**Product**
A four-rotor crop-spraying drone with a 20 litre tank.

**Who needs it, and why**
- Spraying contractors and farm co-operatives who treat flooded paddies and small fields, where ground sprayers bog down.
- They carry it on a small truck and fly many short loads a day.
- 300 a year.

**Flying and spraying**
- Payload 20 kg of liquid.
- Dry mass 28 kg with battery.
- No more than 7,400 W in loaded hover.
- Peak thrust at least 1.7 times take-off weight.
- Structure rated for 260 N of lift at each rotor.
- Spray at 3 bar, at least 2.5 L/min in all, over a strip at least 4 m wide.
- One battery charge empties a full tank.

**Handling**
- Folded for the truck: within 1.4 m wide, 1.1 m long and 0.9 m high.
- Folding and battery changes by hand, without tools.
- Filler opening at least 85 mm clear, for pouring from a can.
- At least 180 mm free under everything but the landing gear.
- Survives a firm landing, fully loaded, at three times its weight.

**Must fit**
- The contractors' battery packs: 51.8 V, 22 Ah, 8 kg, 125 × 215 × 316 mm. Handles are on one broad face, the socket is on a narrow side, and both narrow sides have a guide groove.
- Spray tips with the ISO 8169 flange.

**Environment**
- Rain, pesticide mist, mud and sun. It is washed down after work.

**Our shop**
- We build small series of machined and plastic goods.
- We cannot mould threads, and we do not mould carbon-filled plastics.

---

**What has to be lifted**

I start with weight, because everything follows from it. I estimate 31.6 kg dry with the battery, plus 1.1 kg of wires and hoses. With 20 kg of liquid that makes 52.7 kg, or 517 N, so each rotor hovers at 129 N. The dry craft is already over the 28 kg target. I size everything for the heavier figure.

Rotor diameter settles the power. A 914 mm rotor sweeps 0.656 m², which gives an ideal hover power of 1,160 W a rotor. At 35 A and 51.8 V each motor draws 1,813 W, so blade, motor and controller together must reach 64%. With 762 mm rotors of the same efficiency the four motors would need about 8.7 kW, so they lose. I set the motors 1,200 mm apart lengthwise and 1,220 mm crosswise, so neighbouring discs clear each other by at least 286 mm.

The motors are direct-drive outrunners of 100 rpm per volt, rated 5 N m and 9 N m at peak. I estimate 4.8 N m in hover, only 4% under the rating, so their heating is to be tested. Scaled to 245 N of thrust at 4,500 rpm, that becomes 4.8 × 245/129 = 9.1 N m. That is just over the motor's peak, so the controllers must be set to stop at 9 N m, which leaves 129 × 9/4.8 = 242 N.

**Where the tank goes**

The tank is 457 mm deep. Hung wholly under a deck at 444 mm it would reach the ground, so it passes through the frame. It rests on two box rails, and its sump drops between them. The battery stands behind it under the tank's overhanging head and slides in from the rear. The liquid's centre lies 24 mm behind the rotors' centre. If the dry craft balances on that centre, a full tank shifts the balance by only 20 × 24/52.7 = 9 mm.

The arms could start from the corners of a frame round the tank. That shortens the rear pair, but spreads joints and leads round the wettest place on the craft. I bring all four arms into one hub ahead of the tank instead, between two 2.28 mm laser-cut 6061 decks. One canopy then covers the roots, the power board and the flight controller. The price is long rear arms: 260 N at 877 mm puts 228 N m on the tube where it leaves its clamp. A 40 × 37 mm carbon tube has a section modulus of 1,683 mm³, so it sees 135 MPa.

**Folding arms that long**

Hinged at the hub and laid straight aft, a rear arm would make the craft over 1.3 m long, which misses 1.1 m. So the arms fold part-way out, 323 mm from the front motors and 435 mm from the rear ones. The rear fold carries 260 × 0.435 = 113 N m.

A plain hinge with a latch would let its play show at the rotor, magnified nearly nine times from a 50 mm joint. I use a sleeve that works as a union nut. It screws onto the outer half with an M55 × 3 thread, seats on a cone of the inner half and draws the joint faces together. Its thinnest part, 54 mm outside and 50 mm inside, sees 28 MPa at the joint face if it takes all the bending there. Four turns free it, and it then slides back to a hose clip. The hinge pin stands 17.5 mm off the axis, so the motor leads pass beside it.

**Rotors**

The shop does not mould carbon-filled plastics, so the blades are glass-filled PBT with thick sections. I estimate a pull of 7.1 kN on each at 4,500 rpm. With 300 mm² of material beside the eye, that is 24 MPa before the hole's notch, the weld line and fatigue, which must be worked out. Each blade swings on a stainless bush held at both ends, in a milled hub and a laser-cut strap. Lift passes through the shaft's circlip and the lower 6001 bearing into a shoulder of the turned motor base. The upper bearing floats on a wave spring.

**Spraying**

Eight tips at 0.4 L/min give 3.2 L/min. Two bought diaphragm pumps can each deliver 5 L/min, and each serves one side. A boom wide enough for the whole strip would need folds of its own. Instead a short bar hangs under each motor with a nozzle at either end, and the rotor wash spreads the spray. The outer nozzles are 1.5 m apart.

An 8 mm hose runs under each arm in moulded clips and hangs in a loop at the fold. Power and signal leads run inside the arm, with 32 mm of slack between two rubber bushes. One power board shares out the battery current: 140 A to the motors and about 3 A to the rest.

**Making 300 a year**

Large hollow pieces need cheap tools. The tank is rotation moulded in HDPE, and the canopy is vacuum formed in ASA. Since we cannot mould threads, the tank's necks are turned and spin-welded in. Arm clamps, leg sockets and motor clamps are lengths of 6063 extrusion, sawn and drilled. Rails are stock box tube with a crush sleeve round each through bolt, because 1.6 mm walls would cave in when the bolts are tightened. Cradle and pump tray are bent 5052 sheet. Hose clips, at 3,600 a year, earn an injection mould.

The skids are bent 25.4 × 2.1 mm tube. At three times the weight each foot takes 388 N. The lower bend reaches 134 mm beyond the foot, so it sees 52 N m, or 63 MPa, before the leg's sideways lean is counted.

**Assembly and service**

Rails, cradle and skids go together first and then under the bottom deck, so the craft stands on its own feet. The arms with their motors follow, then the top deck and its through bolts, pumps, electronics and spray bars. The canopy closes before the tank is lowered in. Two keepers under the rails grip the tank's waist with two screws each. Rotors and battery come last. To change a battery, one pulls the plug, lifts a plunger and swings a gate aside.

**Against the brief**

- Payload and tank: I estimate 22 litres to the brim, to be tested by filling.
- Dry mass: missed. It is about 32.7 kg against 28. Before release, either the 24.7 kg that isn't battery must lose 4.7 kg, or the buyer must agree to the heavier craft.
- Hover power: 142.7 A × 51.8 V = 7,392 W, with nothing to spare. To be tested.
- Thrust: 4 × 242/517 = 1.9 times take-off weight on estimated blade thrust. To be tested.
- 260 N a rotor: the sleeve's 28 MPa is far under the 240 MPa yield of 6061-T6. The tube's strength at its pin holes isn't shown, and must be had from its maker. The bonds, clamps and rail bolts are to be tested.
- Spray rate: met, 3.2 L/min against 2.5, from tips rated at 3 bar and pumps whose bypass opens at 5. The 4 m strip is to be tested.
- One charge a tank: spraying takes 20/3.2 = 6.25 minutes and at most 14.9 of 22 Ah. To be tested with the flights out and back.
- Folded size: met, about 1,256 × 980 × 803 mm against 1,400 × 1,100 × 900.
- Folding and battery change without tools: met for the battery. The sleeve turns by hand, but the tightness that keeps its joint shut at 113 N m must be worked out.
- Filler: met, 97.5 mm inside the strainer's mouth against 85.
- Ground clearance: met, 220 mm under the stop cock's wing against 180.
- Landing: to be tested, on the whole path from foot to hub.
- Battery pack and spray tips: the nozzle caps take the flanged tips: met. The pack has 2 mm to spare in the cradle's width and 4 mm under the tank, but I assumed the sizes of its grooves. A real pack must be measured.
- Rain and washing: gasket, collars and grommets are there. To be tested.
- Pesticide mist, mud and sun: not shown. Tank, PU hoses and PC lenses must be checked against the products sprayed and for UV, and the sleeves' threads must be tried with mud on them.

The weak spots are the mass, the motor's peak torque and the blades, whose freedom from flutter is to be tested. The hoses between flow meter and pumps have 97 mm between fittings, so their bends are tight and they must be cut to length. Decks and cradle are large for a tumbler, so their edges are brushed by hand. The model still has the craft at its full 32.7 kg.

design.py (build123d, millimetres) builds the pieces and their assembly, and ends with product, the parts list, where each made piece names the folder of its shop programs. Its other words: bodies: what moves as one, the first standing still; joins: how the copies of a body hold; joints: a tree, each at 0 in the pose drawn; stops: copies that meet at the end of a range; couples: gears, screws, belts and cables; followers: pushed along until they touch; order: each copy with the way it comes from, and how far; show: about six seconds of the product at work; limbs: a latch, tab or flap that bends as part of its piece; carries: the load of its use; yearly: how many are made in a year; spec: the ratings, loads, sizes and flows of such a product; drives: what moves each axis; tools: tool points with their payload; balances: it walks, flies, swims or balances; harnesses: wires and cables with their ends, holds and runs, cut to length. Part 1 of 4:

FILE: design.py
"""Four-rotor crop spraying drone, 20 litres. The nose points to -x, the craft's left is -y."""

import functools
import itertools
import math
from collections import namedtuple

from build123d import *


UP, DOWN = (Align.CENTER, Align.CENTER, Align.MIN), (Align.CENTER, Align.CENTER, Align.MAX)
SIDES, SIDE_NAMES = (-1, 1), ("left", "right")
CLEAR = {3: 3.4, 4: 4.5, 5: 5.5}  # ISO 273 clearance holes
CLINCH_HOLE = {4: 5.4, 5: 6.4}
LEAD_IN = 0.5
Wave = namedtuple("Wave", "outside bore sheet high")  # a wave spring at its working height

# Rotor pattern and arms. Lengths along an arm are counted inward from its motor.
MOTOR_X, MOTOR_Y, Z_ARM = 600, 610, 470
TUBE_D, TUBE_WALL = 40, 1.5
FRONT_SWEEP, REAR_SWEEP = 55, 34
FRONT_FOLD, REAR_FOLD = 323, 435
FRONT_ROOT, REAR_ROOT = 592, 910  # middle of the clamp in the hub
BLADE_HEADING = -29
Arm = namedtuple("Arm", "name end side heading fold root hand spin")  # hand, spin: 1 is anticlockwise from above
ARMS = [
    Arm("front left", -1, -1, 180 + FRONT_SWEEP, FRONT_FOLD, FRONT_ROOT, 1, -1),
    Arm("front right", -1, 1, 180 - FRONT_SWEEP, FRONT_FOLD, FRONT_ROOT, -1, 1),
    Arm("rear left", 1, -1, -REAR_SWEEP, REAR_FOLD, REAR_ROOT, -1, 1),
    Arm("rear right", 1, 1, REAR_SWEEP, REAR_FOLD, REAR_ROOT, 1, -1),
]

# Hub: two decks with the split arm clamps between them
DECK_T, SHEET_T, PLATE_T, BEND_R = 2.28, 1.9, 4.76, 2
CLAMP_L, CLAMP_W, CLAMP_H, CLAMP_GAP, CLAMP_WALL, CLAMP_PITCH = 66, 60, 24, 1, 2.5, 50
CLAMP_POST = 9.5  # the solid flanks that the bolts pass through
PINCH_Y, PINCH_Z, PINCH_ACCESS = 25, 5, 6  # each half has one pinch screw and the thread for the other's
KEY_D, KEY_HOLE, ROOT_KEYS = 4, 4.1, (-22, -8)  # two screws hold each clamp on the deck, and their tips key the tube
Z_DECK = Z_ARM - CLAMP_H  # upper face of the bottom deck
Z_UNDER = Z_DECK - DECK_T
Z_TOP = Z_ARM + CLAMP_H + DECK_T  # upper face of the top deck
BRIM, BRIM_R = [(-514, 87), (-432, 162), (-292, 202), (-87, 202)], 30  # half outline of the bottom deck
CANOPY_BRIM = [*BRIM[:-1], (-94, BRIM[-1][1])]  # short behind, so that the canopy lifts off past the tank
TOP_DECK, TOP_DECK_R = [(-308, 135), (-256, 174), (-203, 118), (-140, 150), (-108, 96)], 6
TOP_WINDOWS = [(-215, -56), (-215, 0), (-215, 56)]
BELLY_WINDOW = (-290, 0)
CAMERA_WINDOW, COAX_WINDOWS = (-372, -62), [(-395, -122), (-395, 122)]
LARGE_GROMMET, BELLY_GROMMET, SMALL_GROMMET = (40, 32, 48), (25, 19, 31), (16, 12, 21)  # hole, bore, flange
THIN_CABLE, PUMP_CABLE = 3, 5.2  # each is pushed through the skin of a blind grommet in the bottom deck
BELLY_CABLES = {"left pump": (3.5, -4, PUMP_CABLE), "right pump": (3.5, 4, PUMP_CABLE), "meter": (-4.5, -3.5, THIN_CABLE), "radar": (-4.5, 3.5, THIN_CABLE)}

# Rails and cross bar: 1 x 1 1/4 inch box section on edge
BOX_W, BOX_H, BOX_WALL, BOX_R = 25.4, 31.75, 1.6, 2
CRUSH_HOLE, CRUSH_D, CRUSH_WALL, CRUSH_L = 8, 7.938, 1.2, BOX_H - BOX_WALL  # a sleeve round each bolt, put in through one wall and dressed flush
RAIL_Y, RAIL_FRONT, RAIL_BACK = 138, -310, 245
RAIL_WASHER_D, RAIL_WASHER_BORE, RAIL_WASHER_T = 15, 5.3, 2  # DIN 7349 M5; each rail hangs on two, which bear near its side walls
Z_RAIL = Z_UNDER - BOX_H / 2
CROSS_BAR_X, CROSS_BAR_L = 77, 302

# Skids
SKID_D, SKID_WALL = 25.4, 2.1
SKID_Y, SKID_FLAT, SKID_R, SKID_TOP_R, LEG_ANGLE, SKID_END = 250, 352, 100, 65, 58, 160
FOOT_D, FOOT_BORE, FOOT_L, FOOT_X = 40, 24, 64, 318
SOCKET_X, SOCKET_L, SOCKET_H, SOCKET_PITCH, SOCKET_BORE, SOCKET_SLIT = 192, 56, 31, 28, SKID_D + 0.15, 2
CORE_D, CORE_L = SKID_D - 2 * SKID_WALL - 0.2, SOCKET_X + SOCKET_L / 2 - SKID_END  # a solid core in each end of a skid bears the bolts
Z_LEG = Z_UNDER - BOX_H - SOCKET_H / 2
SKID_RISE = math.hypot(SKID_Y - RAIL_Y, Z_LEG - FOOT_D / 2)
SKID_LEAN = math.degrees(math.atan2(SKID_Y - RAIL_Y, Z_LEG - FOOT_D / 2))
LEG_BOLTS_X = [end * SOCKET_X + k * SOCKET_PITCH / 2 for end in SIDES for k in SIDES]

# Canopy: facets as (point, normal) on the right half
CANOPY_SHEET, CANOPY_WALL, CANOPY_R = 3, 1.9, 24
NOSE, CANOPY_BACK, CANOPY_HALF, SHOULDER_X, Z_SHOULDER, Z_PEAK = -498, -100, 186, -290, 562, 766
HOOD = [
    ((NOSE, 0, Z_DECK), (-1, 0, 0.07)), ((NOSE, 80, Z_DECK), (-1, 1.1, 0.12)),
    ((SHOULDER_X, CANOPY_HALF, Z_DECK), (-0.28, 1, 0.08)), ((SHOULDER_X, CANOPY_HALF, Z_DECK), (0, 1, 0.08)),
    ((CANOPY_BACK, 0, Z_DECK), (1, 0, 0.055)), ((NOSE, 0, 552), (-0.28, 0, 1)), ((0, 0, 612), (0, 0, 1)),
    ((SHOULDER_X, 177, Z_SHOULDER), (-0.42, 0.8, 1)), ((SHOULDER_X, 177, Z_SHOULDER), (0, 0.8, 1)), ((0, 0, 380), (0, 0, -1)),
]
COWL = [
    ((-322, 0, 604), (-1, 0, 1)), ((0, 0, Z_PEAK), (0, 0, 1)), ((CANOPY_BACK - 1.5, 0, Z_DECK), (1, 0, 0.055)),
    ((-130, 138, 600), (-0.12, 1, 0.22)), ((-160, 62, Z_PEAK), (-0.7, 0.8, 0.8)), ((0, 0, 555), (0, 0, -1)),
]
NOTCH_W, NOTCH_H, LEAD_NOTCH_W, LEAD_NOTCH_H = 46, 46, 26, 69  # for the arms and the battery lead
# The canopy is sealed by a sponge gasket under its brim, and by a sponge collar in each notch
GASKET_W, GASKET_T, BRIM_SPACER_D, BRIM_SPACER_T = 19, 3, 8, 2
COLLAR_AT, COLLAR_L, COLLAR_BORE, COLLAR_SQUEEZE, LEAD_D, LEAD_RISE = 62, 42, 39, 1.5, 15.4, 33  # from the middle of the arm's clamp
Z_BRIM = Z_DECK + BRIM_SPACER_T
LEAD_ARM = 2  # the battery lead leaves over the rear left arm
CANOPY_SCREWS = [(x, side * y) for x, y in ((-506, 45), (-385, 167), (-195, 194)) for side in SIDES]

# Tank
TANK_WALL, TANK_R, LEDGE_R, SUMP_R, BLEND_R = 3, 22, 8, 28, 3
PAD_X, PAD_Y, PAD_L, PAD_W, PAD_T = 10, 136, 116, 18, 6
Z_SEAT = Z_UNDER + PAD_T
TANK_FRONT, TANK_BACK, TANK_TAIL, TANK_HALF, Z_OVERHANG, Z_TANK, Z_SUMP = -84, 86, 212, 146, 592, 745, 288
TANK_HEAD = [
    ((TANK_FRONT, 0, Z_SEAT), (-1, 0, -0.085)), ((TANK_FRONT, 108, Z_SEAT), (-1, 1, -0.085)), ((TANK_TAIL, 0, 0), (1, 0, 0)),
    ((0, TANK_HALF, 0), (0, 1, 0)), ((0, 0, Z_SEAT), (0, 0, -1)), ((0, 0, Z_TANK), (0, 0, 1)),
    ((TANK_TAIL, 0, 716), (0.7, 0, 1)), ((0, TANK_HALF, 660), (0, 1, 0.55)),
]
SUMP_FRONT, SUMP_BACK, SUMP_HALF, Z_KNEE = -68, 62, 120, 320
TANK_SUMP = [
    ((SUMP_FRONT, 0, 0), (-1, 0, 0)), ((SUMP_BACK, 0, 0), (1, 0, 0)), ((0, SUMP_HALF, 0), (0, 1, 0)),
    ((0, 0, 500), (0, 0, 1)), ((0, 0, Z_SUMP), (0, 0, -1)), ((SUMP_FRONT, 0, Z_KNEE), (-1, 0, -0.8)),
    ((SUMP_BACK, 0, Z_KNEE), (1, 0, -0.8)), ((0, SUMP_HALF, 314), (0, 0.45, -1)),
]
# A keeper under each rail grips the sump's waist. Its two pads, fore and aft, draw the tank down on the rails' pads with about 400 N in all
SUMP_X, SUMP_L = (SUMP_FRONT + SUMP_BACK) / 2, SUMP_BACK - SUMP_FRONT
WAIST_DEPTH, WAIST_H, WAIST_SLOPE, WAIST_LIP_R = 18, 17, 20, 4
KEEPER_T, KEEPER_W, KEEPER_HORN, KEEPER_TAIL, KEEPER_PITCH, KEEPER_PLAY = 3.42, 118, 50, 10, 72, 1.5
KEEPER_PAD, KEEPER_PAD_Y, KEEPER_SQUEEZE = (20, 8, 8), 109, 1.4
KEEPER_TILT = 8  # it goes in with its tail low; its screws then rock it about the rail's edge
RIVET_HOLE, RIVET_HEAD, RIVET_L, RIVET_THREAD = 6, 7, 10, 4.5
KEEPER_SCREWS_X = [SUMP_X + k * KEEPER_PITCH / 2 for k in SIDES]
Z_KEEPER = Z_UNDER - BOX_H - KEEPER_T
Z_WAIST = Z_KEEPER - KEEPER_PAD[2] + KEEPER_SQUEEZE
FILLER_X, FILLER_D, FILLER_PITCH, FILLER_BORE, Z_FILLER = 92, 116, 5, 100, 789
OUTLET_X, OUTLET_D, OUTLET_PITCH, OUTLET_BORE, Z_OUTLET = SUMP_X, 40, 2, 30, 270
FILLER_SEAL_T, FILLER_SQUEEZE, FILLER_RELIEF = 8, 2.4, 5  # a sponge ring, which one hand squeezes
OUTLET_SEAL_T, OUTLET_SQUEEZE, OUTLET_RELIEF, RELIEF_OVER = 4, 0.5, 3, 0.6
STRAINER_RIM, STRAINER_LEDGE, STRAINER_SEAT_H = 1, 1.75, 1.6  # the filler's strainer lies under the face that seals
NECK_FLANGE, NECK_FLANGE_T, NECK_STEP = 3, 2.5, 3  # the necks are turned and spin-welded in, as threads can't be moulded here
FILLER_NECK = (FILLER_D, FILLER_PITCH, Z_FILLER - Z_TANK)  # thread, pitch, height
OUTLET_NECK = (OUTLET_D, OUTLET_PITCH, Z_SUMP - Z_OUTLET)
FILLER_THREAD_END, OUTLET_THREAD_END = 18, 5.5  # over the tank's skin
CAP_DEPTH, CAP_WALL, CAP_RIBS, CAP_THREAD, VENT_D = 42, 3, 18, 17, 8
Z_CAP = Z_FILLER + FILLER_SEAL_T - FILLER_SQUEEZE  # its ceiling
OUTLET_CAP_D, OUTLET_CAP_DEPTH, OUTLET_CAP_FLOOR = 48, 12, 8
OUTLET_KNURL_MARGIN = 3  # the cap is knurled between these margins, for a wet glove
G38, G14, G14_PITCH, G18, G18_PITCH = 16.66, 13.16, 1.337, 9.73, 0.907  # ISO 228 pipe threads
Z_ELBOW = Z_OUTLET - OUTLET_SEAL_T + OUTLET_SQUEEZE - OUTLET_CAP_FLOOR
TAP_D, TAP_FOOT, TAP_SHUT = 13, 9, 90  # the plug of the stop cock

# Battery, cradle and antennas
BATTERY_X, BATTERY_L, BATTERY_W, BATTERY_H, Z_BATTERY = 153, 125, 215, 316, 272
PLUG_Z, PLUG_OUT = 548, 34
HANDLES_Z, HANDLE_H = (340, 526), 20
RUNNER_L, RUNNER_W, RUNNER_T, RUNNER_Y = 148, 20, 2, 88
CRADLE_FRONT, CRADLE_HALF, CRADLE_REACH, CRADLE_WINDOW, CRADLE_WINDOW_R = 91, 108.5, 152, (100, 212, 284, 428), 8
Z_CRADLE = Z_BATTERY - RUNNER_T - SHEET_T
Z_FLANGE = Z_UNDER + SHEET_T  # upper face of the cradle's flanges
# A guide on each flange reaches into a groove of the battery: it holds the battery down, and the groove's end stops on it
GUIDE_T, GUIDE_FRONT, GUIDE_STOP, GUIDE_RIB_Y, GUIDE_EDGE_Y, GUIDE_PLAY = 6.35, 95, 203, 103, 127, 0.4
GUIDE_SCREWS_X, GATE_Y = (105, 190), 119
# The gate swings on the right and latches with a plunger on the left; its sponge pad presses the battery on the stops
GATE_T, GATE_W, GATE_BOSS_D, GATE_TAIL_L, GATE_TAIL_W, GATE_BUSH_D, GATE_BUSH_L = 9.53, 14, 20, 29, 8, 8, 16.5
GATE_EYE = GATE_BUSH_D + 0.03  # reamed, so that the free end cannot lift off the latch
GUIDE_EYE = GATE_BUSH_D + 0.5  # the bush passes through the guide and stands on the flange, so that its screw clamps only metal
BATTERY_PAD, BATTERY_SQUEEZE = (180, 9, 6), 1.8
PLUNGER_D, PLUNGER_PITCH, PLUNGER_L, PLUNGER_HEX, PLUNGER_PIN, PLUNGER_LIFT, PLUNGER_GAP = 10, 1, 17, 6, 5, 5, 0.4
PLUNGER_AT = ((GUIDE_EYE - CLEAR[PLUNGER_PIN]) / 2, -2 * GATE_Y)  # from the hinge; the pin bears on the aft side of the left guide's eye
GATE_X = BATTERY_X + BATTERY_L / 2 + BATTERY_PAD[2] - BATTERY_SQUEEZE + GATE_W / 2
Z_GATE = Z_FLANGE + GUIDE_T
ANTENNA_X, ANTENNA_Y, ANTENNA_H, ANTENNA_STUD, ANTENNA_STUD_L = 208, 172, 150, 12, 12
ANTENNA_BRACKET = [(-40, -44), (4, -44), (16, -6), (16, 16), (-16, 16), (-40, -22)]  # about the antenna

# Under the nose
PUMP_X, PUMP_Y, Z_TRAY = -195, 89, 375  # Z_TRAY: underside of the pump tray
TRAY_L, TRAY_W, TRAY_WING, TRAY_SPAN, TRAY_FLANGE = 110, 90, 74, 244, 20
TRAY_WINDOW = (46, 24, 421)  # width, height, level; the leads pass clear of its edges
TRAY_SCREWS = [(PUMP_X + end * (TRAY_L / 2 + 11), side * 32) for end in SIDES for side in SIDES]
PUMP_HEAD, PUMP_HEAD_H, PUMP_MOTOR_D, PUMP_MOTOR_H, PUMP_PITCH, PUMP_PORT_Z, PUMP_INLET = 64, 50, 56, 54, 52, 25, 46
Z_PUMP = Z_TRAY + SHEET_T
Z_PORT = Z_PUMP + PUMP_PORT_Z
BRANCH_DIP, BRANCH_PORTS, BRANCH_REACH = 35, (20, 38), 22
RADAR_D, RADAR_FOOT, RADAR_H, RADAR_PITCH = 96, 120, 115, 50
METER_X, METER_PORT, METER_DROP, METER_PITCH, Z_METER_SCREW = -93, 26, 72, 24, 394
CAMERA_X, CAMERA_L, CAMERA_W, CAMERA_H, Z_CAMERA = -428, 50, 96, 58, 397
CAMERA_STRAP, CAMERA_PITCH, CAMERA_BOLT_Y = 36, 20, 28

# Electronics under the canopy
BOARD_X, BOARD_L, BOARD_W, BOARD_T, BOARD_LIFT = -150, 72, 160, 2, 10
BOARD_HOLES = [(end * 31, side * 75) for end in SIDES for side in SIDES] + [(-31, 0), (31, 0)]
VOLTS, LAMP_VOLTS, ARM_AMPS, PHASE_AMPS, PUMP_AMPS, MODULE_AMPS = 51.8, 12, 35, 40, 1.2, 0.3  # in loaded hover
XT90_X, SIGNAL_SOCKET_X, LEAD_PADS, LEAD_PITCH, LEAD_PAD_HOLE = -9, -27, (17, -26), 17, 7
ARM_SOCKETS = [(f"J{n + 3}", f"J{n + 7}", arm.side * (48 + 12 * arm.end)) for n, arm in enumerate(ARMS)]  # power, throttle, y on the board
CONTROLLER_AT, CONTROLLER_SIZE = (-372, 0), (74, 50, 18)
MODULE_AT, MODULE_SIZE = (-362, 78), (54, 36, 16)
RECEIVER_AT, RECEIVER_SIZE = (-462, 0), (36, 70, 16)
CONTROLLER_SOCKETS = {"throttle": ((37, -14, 9), (1, 0, 0), 8), "flow": ((37, 1, 9), (1, 0, 0), 3), "radar": ((37, 14, 9), (1, 0, 0), 4),
                      "supply": ((-22, 25, 9), (0, 1, 0), 6), "link": ((-24, -25, 9), (0, -1, 0), 5), "satellite": ((10, 0, 18), (0, 0, 1), 4)}  # mouth, way out, JST GH pins
MODULE_SOCKETS = {"supply": ((-27, -6, 9), (-1, 0, 0), 6)}
RECEIVER_SOCKETS = {"link": ((8, -20, 16), (0, 0, 1), 5), "camera": ((8, 4, 16), (0, 0, 1), 6)}
TIE_MOUNT, TIE_MOUNT_H, COAX_TIES, COAX_TIE_X, COAX_TIE_PITCH, SMA_L = 14, 4.5, 4, -280, 130, 6
GNSS_X, GNSS_H, GNSS_PITCH, GNSS_FOOT = -272, 88, 30, 7

# Arm fold, about the joint face, x outward
FOLD_ANGLE, FOLD_PIVOT, FOLD_PIN, FOLD_PIN_L = 130, 17.5, 6, 28
FORK_EYE, TONGUE_EYE = FOLD_PIN - 0.02, FOLD_PIN + 0.03  # the ISO 2338 pin is pressed into the fork and runs in the tongue
BARREL_D, BARREL_PLAY, KNUCKLE_L, KNUCKLE_WEB, GLUE_GAP = 50, 0.13, 55, 14, 0.15  # hard anodising takes up 0.05 of the play
FORK_BARREL, TAIL_D, TAIL_PLAY, SEAT_ANGLE = 38, 45, 0.4, 30
TUBE_PIN_AT, TUBE_PIN_D, TUBE_PIN_L = 48, 4, 5  # two pins clock each tube in its socket, and back up the bond
EAR_R, EAR_BLEND, EAR_ROOM, TONGUE_T, TONGUE_PLAY = 5.5, 5, 10, 16, 0.2
WAY_D, WAY_Y = 24, -6  # the leads' way through the fold
# The sleeve is a union nut: it screws onto the tongue, seats on the fork's cone, and so draws the joint faces together
LOCK_THREAD, LOCK_PITCH, LOCK_START, LOCK_END, LOCK_RELIEF = 55, 3, 22, 35, 4
ORING_AT, ORING_GROOVE_D, ORING_GROOVE_W, ORING_CORD = 32, 46.6, 2.5, 2  # the O-ring's drag keeps the sleeve from shaking loose
SLEEVE_D, SLEEVE_NUT_D, SLEEVE_WAIST, SLEEVE_BAND, SLEEVE_NOSE, SLEEVE_BACK = 57, 60, 54, 22, 34, -58

# Motor unit, about the point where the motor's axis meets the arm's, x outward
MOUNT_IN, MOUNT_OUT, MOUNT_W, MOUNT_RING, MOUNT_PLATE, MOUNT_NECK, MOUNT_PAD = -85, 52, 72, 45, 4, 28, 22
Z_PLATE, Z_PAD, TUBE_STOP = 26, -25, -25
LUG_Y, LUG_REACH, LUG_LOW, LUG_HIGH, LUG_SLIT, LUG_SCREWS = 27.5, 32.5, -5.5, 8, 2, (-77, -60)
SLIT_END, SLIT_R = -39, 31.5  # the slit runs out where the tube still covers it, so the bore stays dry
MOTOR_KEY = -50  # a screw through the pad keys the tube
LEAD_BUSH_T, LEAD_BUSH_BORE, LEAD_BUSH_X = 8, 9.8, -37  # grips the leads at each end of an arm
LEAD_HOLE_D, LAMP_LEAD_X = 25, 7
ESC_X, ESC_L, ESC_W, ESC_H, ESC_EAR_T, PHASE_PADS = -18, 108, 52, 18, 2, 6  # the speed controller
ESC_SCREWS = [(ESC_X + k * (ESC_L / 2 + 5), 0) for k in SIDES]
Z_ROOF, ROOF_T, HOUSING_WALL, HOUSING_R, HOUSING_BOSS, POCKET_R = 57, 3.5, 2.2, 5, 9, 5
HOUSING_SCREWS = [(x, side * (MOUNT_W / 2 - 4.5)) for x in (MOUNT_IN + 4.5, MOUNT_OUT - 4.5) for side in SIDES]
DRAIN_D, DRAINS = 2.5, [(-62, -30), (30, -30)]  # in the housing's floor, beside the controller
FIN_L, FIN_T, FIN_H, FIN_PITCH, FINS = 28, 3, 10, 10.5, 6
BELL_D, Z_BELL, Z_BELL_TOP, BELL_WALL, BELL_TOP_T, BELL_FLAT_D, BELL_DROP = 108, 62.5, 113, 1.5, 7, 54, 4
BELL_VENT_D, BELL_VENT_R, BELL_VENTS = 16, 39, 10
BELL_BOSS_D, Z_BOSS = 24, 122  # lengthens the grip on the shaft and centres the hub
BASE_T, BASE_HUB_D, BASE_HUB_T, BASE_PILOT_D, BASE_PILOT_H, BASE_SCREW_R = 3.5, 58, 7, 34, 2, 24.5
PHASE_X, PHASE_D, BASE_VENTS = -40, 19, 8
PHASE_BORE, PHASE_PITCH, PHASE_GRIP, PHASE_LIP = 4.5, 5.6, 4, 1.4  # a grommet seals the housing round each phase lead
STATOR_D, STATOR_H, STATOR_BORE, STATOR_SEAT_D, Z_STATOR, STATOR_TEETH, COIL_END = 96, 20, 36, 40, 78, 36, 4
RING_D, RING_H, MAGNETS = BELL_D - 2 * BELL_WALL, 24, 42
Z_RING = Z_STATOR + (STATOR_H - RING_H) / 2
SHAFT_D, BEARING_D, BEARING_W, BEARING_SHOULDER, Z_BEARINGS = 12, 28, 8, 24.5, (61, 94)  # 6001 bearings
# The lower bearing is pressed into the base and takes the thrust. The upper one is pressed on the shaft and floats on a wave spring.
TIGHT_SEAT, SLIDING_SEAT, TIGHT_JOURNAL, SLIDING_JOURNAL = BEARING_D - 0.01, BEARING_D + 0.01, SHAFT_D + 0.005, SHAFT_D - 0.01  # M7, H7, k5, g5
BEARING_WAVE = Wave(27.4, 22, 0.3, 1)  # 1.8 high when free, so it presses with 25 N
Z_PRELOAD = Z_BEARINGS[1] - BEARING_WAVE.high
Z_POST = Z_BEARINGS[1] + BEARING_W
SHAFT_HEAD_D, SHAFT_HEAD_H, SHAFT_PRESS, Z_SHAFT, SPACER_D = 18, 3, 0.03, 57.5, 17
CIRCLIP_GROOVE_D, CIRCLIP_GROOVE_W, CIRCLIP_T = 11.5, 1.1, 1  # DIN 471
LENS_SPIGOT, LENS_DOME, LENS_WALL, LENS_BORE = 6, 13, 2, 34
LAMP_BOARD_D, LAMP_BOARD_T, LAMP_SEAT = 35.6, 1.6, 3

# Rotor
ROTOR_R, BLADE_PIVOT = 457, 44
# A blade pulls 7.1 kN at 4500 rpm. Two ribs loop round its eye, with 300 mm2 beside the hole, and run out into the neck
ROOT_R, ROOT_T, ROOT_L, ROOT_RIB, RIB_END, ROOT_WEB, NECK_T = 23, 14, 39, 4.8, 35, 3.4, 6.5
BUSH_D, BUSH_BORE, BUSH_SEAT_D, BUSH_SEAT_H = 17, 6.2, 12, 3  # its ends pass the blade's pull to hub and strap
WASHER_D, WASHER_T, PIVOT_WASHER_T = 30, 1, 3
BLADE_WAVE = Wave(24, 17.2, 0.25, 0.9)  # 1.72 high when free, so it presses with 30 N
HUB_T, HUB_D, HUB_END_R, HUB_POST_D, HUB_PITCH, STRAP_T = 10, 52, 16, 10, 28, PLATE_T
HUB_GAP = ROOT_T + 2 * WASHER_T + BLADE_WAVE.high
Z_HUB = Z_BELL_TOP + HUB_T
BLADE_ROWS = [  # radius, chord ahead of and behind the blade's axis, pitch, thickness, rise
    (80, 22.5, 22.5, 0, 6.3, 0), (89, 23, 26, 3, 6.3, 0), (99, 24, 32, 9, 6.3, 0), (118, 27, 42, 17, 6.4, 0), (144, 30, 50, 19, 6.4, 0),
    (180, 30, 51, 15.5, 6.4, 1), (240, 26, 45, 11.5, 6, 3), (300, 22, 38, 9.5, 5, 5), (360, 17, 32, 8, 3.6, 7),
    (415, 12, 26, 6.5, 2.4, 9), (443, 6, 23, 6, 2, 10), (ROTOR_R, -2, 20, 5.5, 1.6, 10),
]

# Spray bars
Z_BAR, NOZZLE_Y = -135, 140
DROP_D, BAR_D, SPRAY_WALL = 15.875, 12.7, 1.2
FLANGE_D, FLANGE_T, FLANGE_H, FLANGE_NECK, FLANGE_PITCH = 38, 4, 22, 21, 29
TEE_WALL, TEE_TOP, TEE_FOOT, TEE_HALF, TEE_STOP, TEE_PORT, TEE_WAY = 3, 36, -16, 30, 12, 18, 9
VALVE_THREAD, VALVE_PITCH, VALVE_CORE, G18_CORE, TEE_TAPPED = 16, 1.5, 14.5, 8.8, 9.5
NOZZLE_STOP, NOZZLE_SOCKET = 12, 28  # from the nozzle's axis to the tube's end and to the socket's mouth
CLAW_AT, CLAW_D, CLAW_W = 11, 12.1, 1.5  # groove for the collet of the nozzle body
HOSE_D, MAIN_HOSE_D = 8, 12
SMALL_ELBOW, LARGE_ELBOW = (G18, HOSE_D, 15, 23.5), (G14, MAIN_HOSE_D, 17.5, 30)  # thread, tube, height of its axis, reach
STUD_L, STUD_FLATS = {G18: 6, G14: 7}, {G18: 13, G14: 16}
CLIP_W, CLIP_WALL, CLIP_DROP = 10, 2.5, 36
CLIP_SLIT, CLIP_BOSS, CLIP_SCREW_DROP, CLIP_PILOT, CLIP_CLEAR = 1, 5.5, 25.6, 2.3, 3.2
CLIP_MOTOR, CLIP_MIDDLE, CLIP_ROOT = 135, 250, 700  # from the motor; the last two on the rear arms only
CLIP_OUTSIDE, CLIP_STOW = 68, 122  # from the fold
# The clips at CLIP_STOW on both sides of a fold have horns: a ball on the outer one snaps into a jaw on the inner one
STOW_BALL, STOW_BALL_T, STOW_CATCH, HORN_T, PRONG_T, PRONG_L, PRONG_TIP = 10, 5, 1, 4.5, 2.8, 11, 8
SLEEVE_TRAVEL = CLIP_STOW - CLIP_W / 2 + SLEEVE_BACK  # the open sleeve rides on the tube, and stops at the inner clip
STOW_REACH = FOLD_PIVOT + CLIP_STOW / math.tan(math.radians(FOLD_ANGLE / 2))


# ---------------------------------------------------------------- shared shapes

def whole(half):
    """An outline from its right half, which runs aft."""
    return [(x, -y) for x, y in half] + half[::-1]


def outline(points):
    """A face through the points, looking up whichever way they run."""
    area = sum(a[0] * b[1] - a[1] * b[0] for a, b in zip(points, points[1:] + points[:1]))
    return Face(Wire.make_polygon(points if area > 0 else points[::-1]))


def turned(profile):
    """The solid of revolution about z through (diameter, z) points."""
    with BuildPart() as part:
        with BuildSketch(Plane.XZ):
            add(outline([(d / 2, z) for d, z in profile]))
        revolve(axis=Axis.Z)
    return part.part


def ring(outside, bore, length):
    with BuildPart() as part:
        with BuildSketch():
            Circle(outside / 2)
            Circle(bore / 2, mode=Mode.SUBTRACT)
        extrude(amount=length)
    return part.part


def behind(facets, inset):
    """The sharp body, even about y = 0, that lies behind its facets."""
    core = Solid.make_box(2000, 2000, 2000, Plane((-1000, -1000, -500)))
    for (x, y, z), (a, b, c) in facets:
        for side in SIDES if b else (1,):
            core = core.split(Plane((x, side * y, z), z_dir=(a, side * b, c)).offset(-inset), Keep.BOTTOM)
    return core


def rounded(facets, radius, inset):
    return behind(facets, radius).offset_3d(None, radius - inset, kind=Kind.ARC)


def bent_section(points):
    """The section of a bent sheet along its middle line."""
    with BuildSketch() as section:
        with BuildLine():
            FilletPolyline(*points, radius=BEND_R + SHEET_T / 2)
        trace(line_width=SHEET_T)
    return section.sketch


def arm_place(arm, inward=0):
    return Pos(arm.end * MOTOR_X, arm.side * MOTOR_Y, Z_ARM) * Rot(0, 0, arm.heading) * Pos(-inward, 0, 0)


def fold_place(arm):
    return arm_place(arm, arm.fold) * Rot(0 if arm.hand > 0 else 180, 0, 0)


def rotor_place(arm):
    return Pos(arm.end * MOTOR_X, arm.side * MOTOR_Y, Z_ARM) * Rot(0, 0, BLADE_HEADING)


def bar_place(arm):
    return Pos(arm.end * MOTOR_X, arm.side * MOTOR_Y, Z_ARM + Z_BAR) * Rot(0, 0, 90 + 90 * arm.end)


def spot(place, x=0, y=0, z=0):
    return [round(v, 3) for v in (place * Pos(x, y, z)).position]


def way(place, x=0, y=0, z=0):
    return [round(v, 6) for v in (place * Pos(x, y, z)).position - place.position]


def square(pitch):
    return [(a * pitch / 2, b * pitch / 2) for a in SIDES for b in SIDES]


HUB_BOLTS = [tuple(spot(arm_place(arm, arm.root), x, y)[:2]) for arm in ARMS for x, y in square(CLAMP_PITCH)]
RAIL_BOLTS = [(x, y) for x, y in HUB_BOLTS if abs(abs(y) - RAIL_Y) < BOX_W / 2]  # these also pass through a rail
CLAMP_BOLTS = [bolt for bolt in HUB_BOLTS if bolt not in RAIL_BOLTS]
RAIL_HOLES = [(x, y - RAIL_Y) for x, y in RAIL_BOLTS if y > 0] + [(x, 0) for x in LEG_BOLTS_X + [CROSS_BAR_X]]
KEY_SCREWS = [tuple(spot(arm_place(arm, arm.root), x)[:2]) for arm in ARMS for x in ROOT_KEYS]
DECK_SCREWS = TRAY_SCREWS + [(CAMERA_X, side * CAMERA_BOLT_Y) for side in SIDES]
GNSS_SCREWS = [(GNSS_X + k * GNSS_PITCH / 2, 0) for k in SIDES]
BASE_SCREWS = square(BASE_SCREW_R * math.sqrt(2))
PUMP_SCREWS = [(x, side * PUMP_Y + y) for side in SIDES for x, y in square(PUMP_PITCH)]


# ---------------------------------------------------------------- frame

def brim_sketch(half):
    with BuildSketch() as brim:
        add(outline(whole(half)))
        fillet(brim.vertices(), BRIM_R)
    return brim.sketch


def make_bottom_deck():
    with BuildPart() as deck:
        extrude(brim_sketch(BRIM), amount=DECK_T)
        with Locations(*HUB_BOLTS, *[(x, side * RAIL_Y) for x in LEG_BOLTS_X[:2] for side in SIDES]):
            Hole(CLEAR[5] / 2)
        with Locations(*KEY_SCREWS):
            Hole(CLEAR[KEY_D] / 2)
        with Locations(*CANOPY_SCREWS, *DECK_SCREWS):
            Hole(CLINCH_HOLE[4] / 2)
        with Locations(BELLY_WINDOW):
            Hole(BELLY_GROMMET[0] / 2)
        with Locations(CAMERA_WINDOW, *COAX_WINDOWS):
            Hole(SMALL_GROMMET[0] / 2)
    return deck.part


def make_top_deck():
    with BuildPart() as deck:
        with BuildSketch() as plate:
            add(outline(whole(TOP_DECK)))
            fillet(plate.vertices(), TOP_DECK_R)
        extrude(amount=DECK_T)
        with Locations(*HUB_BOLTS):
            Hole(CLEAR[5] / 2)
        with Locations(*TOP_WINDOWS):
            Hole(LARGE_GROMMET[0] / 2)
        with Locations(*[(BOARD_X + x, y) for x, y in BOARD_HOLES]):
            Hole(CLEAR[3] / 2)
        with Locations(*GNSS_SCREWS):
            Hole(CLEAR[4] / 2)
    return deck.part


def arm_clamp_section():
    with BuildSketch() as voids:
        with Locations((0, CLAMP_H - CLAMP_WALL)):
            Rectangle(CLAMP_W - 2 * CLAMP_POST, CLAMP_H - CLAMP_WALL - PINCH_Z, align=(Align.CENTER, Align.MAX))
        Circle(TUBE_D / 2 + CLAMP_WALL, mode=Mode.SUBTRACT)
        fillet(voids.vertices(), 0.5)
    with BuildSketch() as section:
        with Locations((0, CLAMP_H)):
            Rectangle(CLAMP_W, CLAMP_H - CLAMP_GAP / 2, align=(Align.CENTER, Align.MAX))
        Circle(TUBE_D / 2, mode=Mode.SUBTRACT)
        fillet(section.vertices(), 1)
        add(voids.sketch, mode=Mode.SUBTRACT)
    return section.sketch


def make_arm_clamp():
    with BuildPart() as clamp:
        extrude(Plane.YZ * arm_clamp_section(), amount=CLAMP_L / 2, both=True)
        with Locations(*square(CLAMP_PITCH)):
            Hole(CLEAR[5] / 2)
        with Locations(*[(x, 0) for x in ROOT_KEYS]):
            Hole(KEY_D / 2)
        for y, d in ((-PINCH_Y, 3), (PINCH_Y, CLEAR[3])):
            with Locations((0, y, CLAMP_H)):
                CounterBoreHole(d / 2, PINCH_ACCESS / 2, CLAMP_H - PINCH_Z)
    return clamp.part


def box_tube(start, end, holes):
    with BuildPart() as tube:
        with BuildSketch(Plane.YZ.offset(start)):
            RectangleRounded(BOX_W, BOX_H, BOX_R)
            RectangleRounded(BOX_W - 2 * BOX_WALL, BOX_H - 2 * BOX_WALL, BOX_R - BOX_WALL, mode=Mode.SUBTRACT)
        extrude(amount=end - start)
        with Locations(*holes):
            Hole(CLEAR[5] / 2)
            Cylinder(CRUSH_HOLE / 2, BOX_H, align=UP, mode=Mode.SUBTRACT)
    return tube.part


RAIL = (RAIL_FRONT, RAIL_BACK, RAIL_HOLES)
CROSS_BAR = (-CROSS_BAR_L / 2, CROSS_BAR_L / 2, [(side * RAIL_Y, 0) for side in SIDES])


def make_rail():
    """The left one lies turned over, so the holes for the rivet nuts go through both walls."""
    with BuildPart() as rail:
        add(box_tube(*RAIL))
        with Locations(*[Rot(turn, 0, 0) * Pos(x, 0, BOX_H / 2) for x in KEEPER_SCREWS_X for turn in (0, 180)]):
            CounterSinkHole(RIVET_HOLE / 2, RIVET_HEAD / 2, 2 * BOX_WALL, 90)
    return rail.part


def make_cross_bar():
    return box_tube(*CROSS_BAR)


def make_crush_sleeve():
    return ring(CRUSH_D, CRUSH_D - 2 * CRUSH_WALL, CRUSH_L)


def leg_socket_section():
    with BuildSketch() as section:
        Rectangle(SOCKET_H, SOCKET_H)
        fillet(section.vertices().group_by(Axis.Y)[0], 8)
        fillet(section.vertices().group_by(Axis.Y)[-1], 3)
        Circle(SOCKET_BORE / 2, mode=Mode.SUBTRACT)
    return section.sketch


def make_leg_socket():
    """The two leg bolts pin the skid, and draw the slit socket shut on it."""
    with BuildPart() as socket:
        extrude(Plane.YZ * leg_socket_section(), amount=SOCKET_L / 2, both=True)
        Box(SOCKET_L, SOCKET_H, SOCKET_SLIT, align=(Align.CENTER, Align.MIN, Align.CENTER), mode=Mode.SUBTRACT)
        with GridLocations(SOCKET_PITCH, 0, 2, 1):
            Hole(CLEAR[5] / 2)
    return socket.part


def make_skid_core():
    """Along x from the skid's end."""
    with BuildPart() as core:
        with BuildSketch(Plane.YZ):
            Circle(CORE_D / 2)
        extrude(amount=CORE_L)
        with Locations(*[(x - SKID_END, 0) for x in LEG_BOLTS_X[2:]]):
            Hole(CLEAR[5] / 2)
    return core.part


def skid_corners():
    """Where the straights of a skid would meet, in its own plane."""
    toe = SKID_FLAT + SKID_R / math.tan(math.radians(LEG_ANGLE / 2))
    hip = toe - SKID_RISE / math.tan(math.radians(LEG_ANGLE))
    half = [(toe, 0), (hip, SKID_RISE), (SKID_END, SKID_RISE)]
    return [(-x, y) for x, y in half[::-1]] + half


def make_skid():
    with BuildPart() as skid:
        with BuildLine() as path:
            FilletPolyline(*skid_corners(), radius=[SKID_TOP_R, SKID_R, SKID_R, SKID_TOP_R])
        with BuildSketch(Plane((-SKID_END, SKID_RISE, 0), z_dir=(-1, 0, 0))):
            Circle(SKID_D / 2)
            Circle(SKID_D / 2 - SKID_WALL, mode=Mode.SUBTRACT)
        sweep(path=path.wire())
        with Locations(*[Pos(x, SKID_RISE, 0) * Rot(SKID_LEAN - 90, 0, 0) for x in LEG_BOLTS_X]):
            Cylinder(CLEAR[5] / 2, 2 * SKID_D, mode=Mode.SUBTRACT)
    return skid.part


def make_foot_sleeve():
    return ring(FOOT_D, FOOT_BORE, FOOT_L)


def pad(length, width, thickness):
    with BuildPart() as part:
        with BuildSketch():
            RectangleRounded(length, width, 3)
        extrude(amount=thickness)
    return part.part


def make_tank_pad():
    return pad(PAD_L, PAD_W, PAD_T)


def make_keeper_pad():
    return pad(*KEEPER_PAD)


def make_battery_pad():
    return pad(*BATTERY_PAD)


def make_battery_guide():
    """As it lies on the right flange. Its eye takes the gate's bush, or on the left the plunger's pin."""
    with BuildPart() as guide:
        with BuildSketch() as plate:
            add(outline([(GUIDE_FRONT, GUIDE_RIB_Y), (GUIDE_STOP, GUIDE_RIB_Y), (GUIDE_STOP, CRADLE_HALF), (RAIL_BACK, CRADLE_HALF + SHEET_T),
                         (RAIL_BACK, GUIDE_EDGE_Y), (GUIDE_FRONT, GUIDE_EDGE_Y)]))
            fillet(plate.vertices(), 1)
        extrude(amount=GUIDE_T)
        with Locations(*[(x, GATE_Y) for x in GUIDE_SCREWS_X]):
            Hole(CLEAR[5] / 2)
        with Locations((GATE_X, GATE_Y)):
            Hole(GUIDE_EYE / 2)
    return guide.part


def make_battery_gate():
    """About its hinge. When it is open, its tail meets the head of a leg bolt."""
    with BuildPart() as gate:
        with BuildSketch():
            SlotCenterPoint((0, -GATE_Y), (0, 0), GATE_W)
            SlotCenterPoint((GATE_TAIL_L / 2, 0), (0, 0), GATE_TAIL_W)
            with Locations(PLUNGER_AT):
                Circle(GATE_BOSS_D / 2)
        extrude(amount=GATE_T)
        Hole(GATE_EYE / 2)
        with Locations(PLUNGER_AT):
            Hole(PLUNGER_D / 2)
    return gate.part


def make_battery_cradle():
    wall, low, high = CRADLE_HALF + SHEET_T / 2, Z_CRADLE + SHEET_T / 2, Z_UNDER + SHEET_T / 2
    tip = CRADLE_REACH + 10
    x0, x1, z0, z1 = CRADLE_WINDOW
    with BuildPart() as cradle:
        section = bent_section([(-tip, high), (-wall, high), (-wall, low), (wall, low), (wall, high), (tip, high)])
        extrude(Plane.YZ * section, amount=RAIL_BACK + 10, dir=(1, 0, 0))
        extrude(cradle_plan(0), amount=Z_ARM, mode=Mode.INTERSECT)
        with BuildSketch(Plane.XZ):
            with Locations(((x0 + x1) / 2, (z0 + z1) / 2)):
                RectangleRounded(x1 - x0, z1 - z0, CRADLE_WINDOW_R)
        extrude(amount=tip, both=True, mode=Mode.SUBTRACT)
    return cradle.part


def cradle_plan(spread):
    """Floor and flanges from above; in the flat the flanges lie further out by spread."""
    with BuildSketch() as plan:
        with Locations((CRADLE_FRONT, 0)):
            Rectangle(RAIL_BACK - CRADLE_FRONT, 2 * (CRADLE_REACH + spread), align=(Align.MIN, Align.CENTER))
        fillet(plan.vertices(), 6)
        with Locations(((CRADLE_FRONT + RAIL_BACK) / 2, 0)):
            RectangleRounded(110, 80, 15, mode=Mode.SUBTRACT)
        holes = [(x, RAIL_Y, CLEAR[5]) for x in LEG_BOLTS_X[2:]] + [(x, GATE_Y, CLINCH_HOLE[5]) for x in (*GUIDE_SCREWS_X, GATE_X)]
        for x, y, d in holes:
            with Locations(*[(x, side * (y + spread)) for side in SIDES]):
                Circle(d / 2, mode=Mode.SUBTRACT)
    return plan.sketch


def make_antenna_bracket():
    with BuildPart() as bracket:
        with BuildSketch() as plate:
            add(outline(ANTENNA_BRACKET))
            fillet(plate.vertices(), 8)
        extrude(amount=PLATE_T)
        Hole(ANTENNA_STUD / 2 + 0.25)
        with Locations(*[(x - ANTENNA_X, RAIL_Y - ANTENNA_Y) for x in LEG_BOLTS_X[2:]]):
            Hole(CLEAR[5] / 2)
    return bracket.part


def tray_plan(spread):
    """The pump tray from above, about the radar's axis; in the flat its flanges lie further out by spread."""
    with BuildSketch() as plan:
        Rectangle(TRAY_L + 2 * (TRAY_FLANGE + spread), TRAY_W)
        Rectangle(TRAY_WING, TRAY_SPAN)
        fillet(plan.vertices(), 6)
        with GridLocations(0, 2 * PUMP_Y, 1, 2):
            Circle(PUMP_MOTOR_D / 2 + 0.5, mode=Mode.SUBTRACT)
        flanges = [(x - PUMP_X + math.copysign(spread, x - PUMP_X), y) for x, y in TRAY_SCREWS]
        with Locations(*PUMP_SCREWS, *square(RADAR_PITCH), *flanges):
            Circle(CLEAR[4] / 2, mode=Mode.SUBTRACT)
    return plan.sketch


def make_pump_tray():
    wall, low, high, tip = (TRAY_L - SHEET_T) / 2, Z_TRAY + SHEET_T / 2, Z_UNDER - SHEET_T / 2, TRAY_L
    with BuildPart() as tray:
        section = bent_section([(-tip, high), (-wall, high), (-wall, low), (wall, low), (wall, high), (tip, high)])
        extrude(Plane.XZ * section, amount=TRAY_SPAN, both=True)
        extrude(tray_plan(0), amount=Z_ARM, mode=Mode.INTERSECT)
        with BuildSketch(Plane.YZ):
            with Locations((0, TRAY_WINDOW[2])):
                SlotOverall(*TRAY_WINDOW[:2])
        extrude(amount=tip, both=True, mode=Mode.SUBTRACT)
        with BuildSketch(Plane.YZ):
            with Locations(*[(side * METER_PITCH / 2, Z_METER_SCREW) for side in SIDES]):
                Circle(CLEAR[4] / 2)
        extrude(amount=tip, both=True, mode=Mode.SUBTRACT)  # the meter's screws behind, the way for their key in front
    return tray.part


def make_camera_bracket():
    wall, high, low = (CAMERA_W + SHEET_T) / 2, Z_UNDER - SHEET_T / 2, Z_CAMERA - CAMERA_STRAP
    with BuildPart() as bracket:
        extrude(Plane.YZ * bent_section([(-wall, low), (-wall, high), (wall, high), (wall, low)]), amount=CAMERA_STRAP, both=True)
        with BuildSketch(Plane.XZ):
            SlotCenterPoint((0, Z_ARM), (0, Z_CAMERA), CAMERA_STRAP)
            with Locations(*[(k * CAMERA_PITCH / 2, Z_CAMERA) for k in SIDES]):
                Circle(CLEAR[4] / 2, mode=Mode.SUBTRACT)
        extrude(amount=CAMERA_W, both=True, mode=Mode.INTERSECT)
        with Locations(*[(0, side * CAMERA_BOLT_Y, Z_UNDER) for side in SIDES]):
            Hole(CLEAR[4] / 2)
    return bracket.part


# ---------------------------------------------------------------- canopy and tank

@functools.cache
def canopy_body(inset):
    return rounded(HOOD, CANOPY_R, inset).fuse(rounded(COWL, CANOPY_R, inset)).clean()


def canopy_notches():
    """Each notch as its plan and its height over the brim."""
    strip = lambda arm, width: outline([tuple(spot(arm_place(arm, arm.root), x, y * width / 2)[:2]) for x, y in ((30, -1), (130, -1), (130, 1), (30, 1))])
    return [(strip(arm, NOTCH_W), NOTCH_H) for arm in ARMS] + [(strip(ARMS[LEAD_ARM], LEAD_NOTCH_W), LEAD_NOTCH_H)]


def make_canopy():
    with BuildPart() as canopy:
        add(canopy_body(0))
        extrude(Pos(0, 0, Z_BRIM) * brim_sketch(CANOPY_BRIM), amount=CANOPY_WALL)
        add(canopy_body(CANOPY_WALL), mode=Mode.SUBTRACT)
        split(bisect_by=Plane.XY.offset(Z_BRIM))
        for plan, height in canopy_notches():
            extrude(plan, amount=Z_BRIM + height, mode=Mode.SUBTRACT)
        with Locations(*[(x, y, Z_BRIM) for x, y in CANOPY_SCREWS]):
            Cylinder(CLEAR[4] / 2, 3 * CANOPY_WALL, mode=Mode.SUBTRACT)
    return canopy.part


def make_canopy_gasket():
    with BuildPart() as gasket:
        with BuildSketch():
            add(brim_sketch(BRIM))
            offset(amount=-GASKET_W, mode=Mode.SUBTRACT)
        extrude(amount=GASKET_T)
        with Locations(*CANOPY_SCREWS):
            Hole(BRIM_SPACER_D / 2)
    return gasket.part


def collar(notches, bores):
    """The arm's axis is z, and y is up. Notches as (width, height), bores as (diameter, height over the axis)."""
    with BuildSketch() as section:
        with Locations((0, Z_BRIM - Z_ARM - COLLAR_SQUEEZE)):
            for width, height in notches:
                Rectangle(width + 2 * COLLAR_SQUEEZE, height + 2 * COLLAR_SQUEEZE, align=(Align.CENTER, Align.MIN))
        fillet(section.vertices(), 3)
    with BuildPart() as part:
        extrude(section.sketch, amount=COLLAR_L / 2, both=True, taper=1)
        for d, rise in bores:
            add(Pos(0, rise, 0) * turned([(0, -COLLAR_L / 2), (d - 0.2, -COLLAR_L / 2), (d - 1, 0), (d - 0.2, COLLAR_L / 2), (0, COLLAR_L / 2)]), mode=Mode.SUBTRACT)
    return part.part


def make_arm_collar():
    return collar([(NOTCH_W, NOTCH_H)], [(COLLAR_BORE, 0)])


def make_lead_collar():
    return collar([(NOTCH_W, NOTCH_H), (LEAD_NOTCH_W, LEAD_NOTCH_H)], [(COLLAR_BORE, 0), (LEAD_D, LEAD_RISE)])


def tank_waist(inset):
    """The groove round the sump. Its roof slopes, so that the tank drains."""
    depth = WAIST_DEPTH + inset
    with BuildSketch(Plane.XY.offset(Z_WAIST - inset)) as waist:
        with Locations((SUMP_X, 0)):
            RectangleRounded(SUMP_L - 2 * depth, 2 * (SUMP_HALF - depth), SUMP_R - depth)
    high, rise = WAIST_H + inset * (1 + math.tan(math.radians(45 - WAIST_SLOPE / 2))), SUMP_R * math.tan(math.radians(WAIST_SLOPE))
    with BuildPart() as groove:
        with Locations((SUMP_X, 0, Z_WAIST - inset)):
            Box(2 * SUMP_L, 4 * SUMP_HALF, high + rise - 1, align=UP)
        extrude(waist.sketch, amount=high, mode=Mode.SUBTRACT)
        extrude(Pos(0, 0, high) * waist.sketch, amount=rise, taper=WAIST_SLOPE - 90, mode=Mode.SUBTRACT)
    return groove.part


@functools.cache
def tank_body(inset):
    """The tank as a solid, inset from its skin."""
    nook, groove = (TANK_BACK, 0, Z_OVERHANG), tank_waist(inset)
    with BuildPart() as body:
        add(behind(TANK_HEAD, inset))
        with Locations((TANK_BACK - inset, 0, Z_OVERHANG + inset)):  # room for the battery
            Box(300, 400, 300, align=(Align.MIN, Align.CENTER, Align.MAX), mode=Mode.SUBTRACT)
        fillet(body.edges().filter_by(Axis.Y).sort_by_distance(nook)[0], LEDGE_R + inset)
        corners = [e for e in body.edges() if e.center().Z > Z_SEAT + LEDGE_R and (e.center() - nook).length > 2 * LEDGE_R]
        fillet(corners, TANK_R - inset)
        fillet(body.faces().sort_by(Axis.Z)[0].edges(), LEDGE_R - inset)
        add(rounded(TANK_SUMP, SUMP_R, inset))
        fillet([e for face in body.faces().filter_by(Plane.XY) for wire in face.inner_wires() for e in wire.edges()], BLEND_R + inset)
        add(groove, mode=Mode.SUBTRACT)
        for half, radius in ((SUMP_HALF - WAIST_DEPTH, BLEND_R + inset), (SUMP_HALF, WAIST_LIP_R - inset)):
            rims = Wire.combine(body.edges().filter_by(Plane.XY).filter_by_position(Axis.Z, Z_WAIST - 2 * TANK_WALL, Z_WAIST + 2 * WAIST_H))
            fillet([e for rim in rims if abs(rim.bounding_box().max.Y + inset - half) < 0.1 for e in rim.edges()], radius)
    return body.part


def make_tank():
    with BuildPart() as tank:
        add(tank_body(0))
        add(tank_body(TANK_WALL), mode=Mode.SUBTRACT)
        for x, z, d in ((FILLER_X, Z_TANK, FILLER_D), (OUTLET_X, Z_SUMP, OUTLET_D)):
            with Locations((x, 0, z)):
                Cylinder(d / 2 - NECK_STEP, 4 * TANK_WALL, mode=Mode.SUBTRACT)
    return tank.part

def make_tank_keeper():
    """About the rail's centre line; its horns point to -x."""
    reach = WAIST_DEPTH - KEEPER_PLAY
    with BuildPart() as keeper:
        with BuildSketch() as plate:
            add(outline(whole([(-KEEPER_HORN, KEEPER_W / 2), (KEEPER_PAD_Y - RAIL_Y, KEEPER_W / 2), (KEEPER_TAIL, KEEPER_PITCH / 2 + 8)])))
            with Locations((-RAIL_Y, 0)):
                RectangleRounded(2 * (SUMP_HALF - reach), SUMP_L - 2 * reach, SUMP_R - reach, mode=Mode.SUBTRACT)
            ends = plate.vertices().group_by(Axis.X)
            fillet(ends[0] + ends[-2] + ends[-1], 4)
        extrude(amount=KEEPER_T)
        with GridLocations(0, KEEPER_PITCH, 1, 2):
            Hole(CLEAR[4] / 2)
    return keeper.part


def neck_skin(d, pitch, height):
    """From the mouth to the spigot; z = 0 lies on the tank."""
    flange, spigot = d + 2 * NECK_FLANGE, d - 2 * NECK_STEP - 0.2
    return [(d - pitch, height), (d, height - pitch / 2), (d, NECK_FLANGE_T), (flange, NECK_FLANGE_T), (flange, 0), (spigot, 0),
            (spigot, LEAD_IN - TANK_WALL), (spigot - 2 * LEAD_IN, -TANK_WALL)]


def neck_bore(bore, height, seat_depth):
    """From the mouth down, past the seat of the strainer."""
    seat_d, seat = bore + 2 * STRAINER_LEDGE, height - seat_depth
    return [(seat_d, height), (seat_d, seat), (bore, seat), (bore, -TANK_WALL)]


FILLER_INSIDE, OUTLET_INSIDE = neck_bore(FILLER_BORE, FILLER_NECK[2], STRAINER_SEAT_H), neck_bore(OUTLET_BORE, OUTLET_NECK[2], STRAINER_RIM)


def make_filler_neck():
    return turned(neck_skin(*FILLER_NECK) + FILLER_INSIDE[::-1])


def make_outlet_neck():
    return turned(neck_skin(*OUTLET_NECK) + OUTLET_INSIDE[::-1])


def thread_relief(d, floor, end):
    """From a cap's floor to its thread; it keeps the seal."""
    return [(d + RELIEF_OVER, floor), (d + RELIEF_OVER, end), (d, end)]


def make_filler_cap():
    """z = 0 is its ceiling."""
    outside, slope = FILLER_D + 2 * CAP_WALL, 2 * math.tan(math.radians(1))
    with BuildPart() as cap:
        add(turned([(VENT_D, 0), *thread_relief(FILLER_D, 0, -FILLER_RELIEF), (FILLER_D, -CAP_THREAD), (FILLER_D + slope * CAP_DEPTH, -CAP_DEPTH),
                    (outside + slope * (CAP_DEPTH + CAP_WALL), -CAP_DEPTH), (outside, CAP_WALL), (VENT_D, CAP_WALL)]))
        fillet(cap.edges().filter_by(GeomType.CIRCLE).group_by(Axis.Z)[-1].sort_by(SortBy.RADIUS)[-1], CAP_WALL)
        with Locations((0, 0, -CAP_DEPTH)):
            with PolarLocations(outside / 2 + 0.5, CAP_RIBS, 10):  # grip ribs
                Cone(2.4, 1.4, CAP_DEPTH - 1, align=UP)
    return cap.part


def make_outlet_cap():
    """z = 0 is the seat of the elbow, which has a G1/4 thread."""
    top = OUTLET_CAP_FLOOR + OUTLET_CAP_DEPTH
    return turned([(G14, 0), (OUTLET_CAP_D - 4, 0), (OUTLET_CAP_D, 2), (OUTLET_CAP_D, top), (OUTLET_D, top),
                   *thread_relief(OUTLET_D, OUTLET_CAP_FLOOR, OUTLET_CAP_FLOOR + OUTLET_RELIEF)[::-1], (G14, OUTLET_CAP_FLOOR)])


def make_filler_seal():
    return ring(FILLER_D + 0.2, FILLER_BORE, FILLER_SEAL_T)


def make_outlet_seal():
    return ring(OUTLET_D + 0.2, OUTLET_BORE, OUTLET_SEAL_T)


# ---------------------------------------------------------------- arm fold

BARREL = BARREL_D - BARREL_PLAY
TUBE_SEAT = TUBE_D + GLUE_GAP
# Turned outlines as (diameter, distance from the joint face).
KNUCKLE_BORE = [(TUBE_SEAT + 2 * LEAD_IN, KNUCKLE_L), (TUBE_SEAT, KNUCKLE_L - LEAD_IN), (TUBE_SEAT, KNUCKLE_WEB), (0, KNUCKLE_WEB)]
KNUCKLE_TAIL = [(TAIL_D, KNUCKLE_L - LEAD_IN), (TAIL_D - 2 * LEAD_IN, KNUCKLE_L)]


def seat_at(d):
    """How far from the joint face the fork's cone has this diameter."""
    return FORK_BARREL + (BARREL - d) / 2 / math.tan(math.radians(SEAT_ANGLE))


FORK_SKIN = [(BARREL, -EAR_R), (BARREL, FORK_BARREL), (TAIL_D, seat_at(TAIL_D)), *KNUCKLE_TAIL]
TONGUE_SKIN = [(BARREL, -EAR_R), (BARREL, LOCK_START - 2.5), (LOCK_THREAD, LOCK_START), (LOCK_THREAD, LOCK_END), (TAIL_D, LOCK_END + 4), *KNUCKLE_TAIL]
SLEEVE_SKIN = [(SLEEVE_NUT_D - 2, SLEEVE_NOSE), (SLEEVE_NUT_D, SLEEVE_NOSE - 1), (SLEEVE_NUT_D, SLEEVE_NOSE - SLEEVE_BAND), (SLEEVE_WAIST, SLEEVE_NOSE - SLEEVE_BAND - 8),
               (SLEEVE_WAIST, SLEEVE_BACK + SLEEVE_BAND + 4), (SLEEVE_D, SLEEVE_BACK + SLEEVE_BAND), (SLEEVE_D, SLEEVE_BACK + 1), (SLEEVE_D - 2, SLEEVE_BACK)]
SLEEVE_RELIEF = LOCK_START - LOCK_RELIEF - 1
SLEEVE_BORE = [(BARREL_D + 1.5, SLEEVE_RELIEF), (BARREL_D, SLEEVE_RELIEF - 2), *[(d, -seat_at(d)) for d in (BARREL_D, TAIL_D + TAIL_PLAY)],
               *[(d + TAIL_PLAY, -KNUCKLE_L - 1) for d in (TAIL_D, TUBE_D)], (TUBE_D + TAIL_PLAY, SLEEVE_BACK)]


def knuckle_plan(toward):
    """A knuckle from above: joint face, ear and stop bevel. Its body lies toward +x or -x."""
    far, back = KNUCKLE_L + 5, BARREL_D / 2 + 3
    rise = far / math.tan(math.radians(FOLD_ANGLE / 2))
    with BuildSketch() as plan:
        add(outline([(0, -back), (0, FOLD_PIVOT), (toward * far, FOLD_PIVOT + rise), (toward * far, -back)]))
        with Locations((0, FOLD_PIVOT)):
            Circle(EAR_R)
        foot = (0, FOLD_PIVOT - EAR_R, 0)
        slope = Vector(0, FOLD_PIVOT) + Vector(toward * far, rise).normalized() * EAR_R
        fillet([plan.vertices().sort_by_distance(corner)[0] for corner in (foot, slope)], EAR_BLEND)
    return plan.sketch


def knuckle(skin, toward):
    with BuildPart() as part:
        add(Rot(0, 90 * toward, 0) * turned([(0, -EAR_R)] + skin + KNUCKLE_BORE))
        extrude(knuckle_plan(toward), amount=BARREL_D, both=True, mode=Mode.INTERSECT)
        lead_way = turned([(0, -1), (WAY_D + 4, -1), (WAY_D, 1), (WAY_D, KNUCKLE_WEB - 1), (WAY_D + 2, KNUCKLE_WEB), (0, KNUCKLE_WEB)])
        add(Pos(0, WAY_Y, 0) * Rot(0, 90 * toward, 0) * lead_way, mode=Mode.SUBTRACT)
        with Locations((toward * TUBE_PIN_AT, 0)):
            Hole(TUBE_PIN_D / 2)
    return part.part


def make_fold_fork():
    with BuildPart() as fork:
        add(knuckle(FORK_SKIN, -1))
        Box(2 * EAR_ROOM, BARREL_D, TONGUE_T + TONGUE_PLAY, align=(Align.CENTER, Align.MIN, Align.CENTER), mode=Mode.SUBTRACT)
        add(Pos(-ORING_AT - ORING_GROOVE_W / 2, 0, 0) * Rot(0, 90, 0) * ring(SLEEVE_D, ORING_GROOVE_D, ORING_GROOVE_W), mode=Mode.SUBTRACT)
        with Locations((0, FOLD_PIVOT)):
            Hole(FORK_EYE / 2)
    return fork.part


def ear_room():
    with BuildSketch() as room:
        with Locations((EAR_ROOM, FOLD_PIVOT - EAR_ROOM)):
            RectangleRounded(3 * EAR_ROOM, 3 * EAR_ROOM, EAR_BLEND, align=(Align.MAX, Align.MIN))
    return room.sketch


def make_fold_tongue():
    with BuildPart() as tongue:
        add(knuckle(TONGUE_SKIN, 1))
        for side in SIDES:
            extrude(Pos(0, 0, side * TONGUE_T / 2) * ear_room(), amount=side * BARREL_D, mode=Mode.SUBTRACT)
        with Locations((0, FOLD_PIVOT)):
            Hole(TONGUE_EYE / 2)
    return tongue.part


def make_lock_sleeve():
    """Along z, which points outward on the arm."""
    return turned(SLEEVE_SKIN + SLEEVE_BORE[::-1] + [(LOCK_THREAD, SLEEVE_RELIEF), (LOCK_THREAD, SLEEVE_NOSE)])


def make_lead_bush():
    return ring(TUBE_D - 2 * TUBE_WALL + 0.6, LEAD_BUSH_BORE, LEAD_BUSH_T)


# ---------------------------------------------------------------- motor unit

def motor_clamp_section():
    with BuildSketch() as section:
        Circle(MOUNT_RING / 2)
        with Locations((0, Z_PLATE)):
            Rectangle(MOUNT_W, MOUNT_PLATE, align=(Align.CENTER, Align.MAX))
            Rectangle(MOUNT_NECK, Z_PLATE, align=(Align.CENTER, Align.MAX))
        Rectangle(MOUNT_PAD, -Z_PAD, align=(Align.CENTER, Align.MAX))  # for the drop flange
        with Locations((0, LUG_LOW)):
            Rectangle(LUG_REACH, LUG_HIGH - LUG_LOW, align=(Align.MIN, Align.MIN))
        fillet(section.vertices(), 0.8)
        Circle(TUBE_D / 2, mode=Mode.SUBTRACT)
    return section.sketch
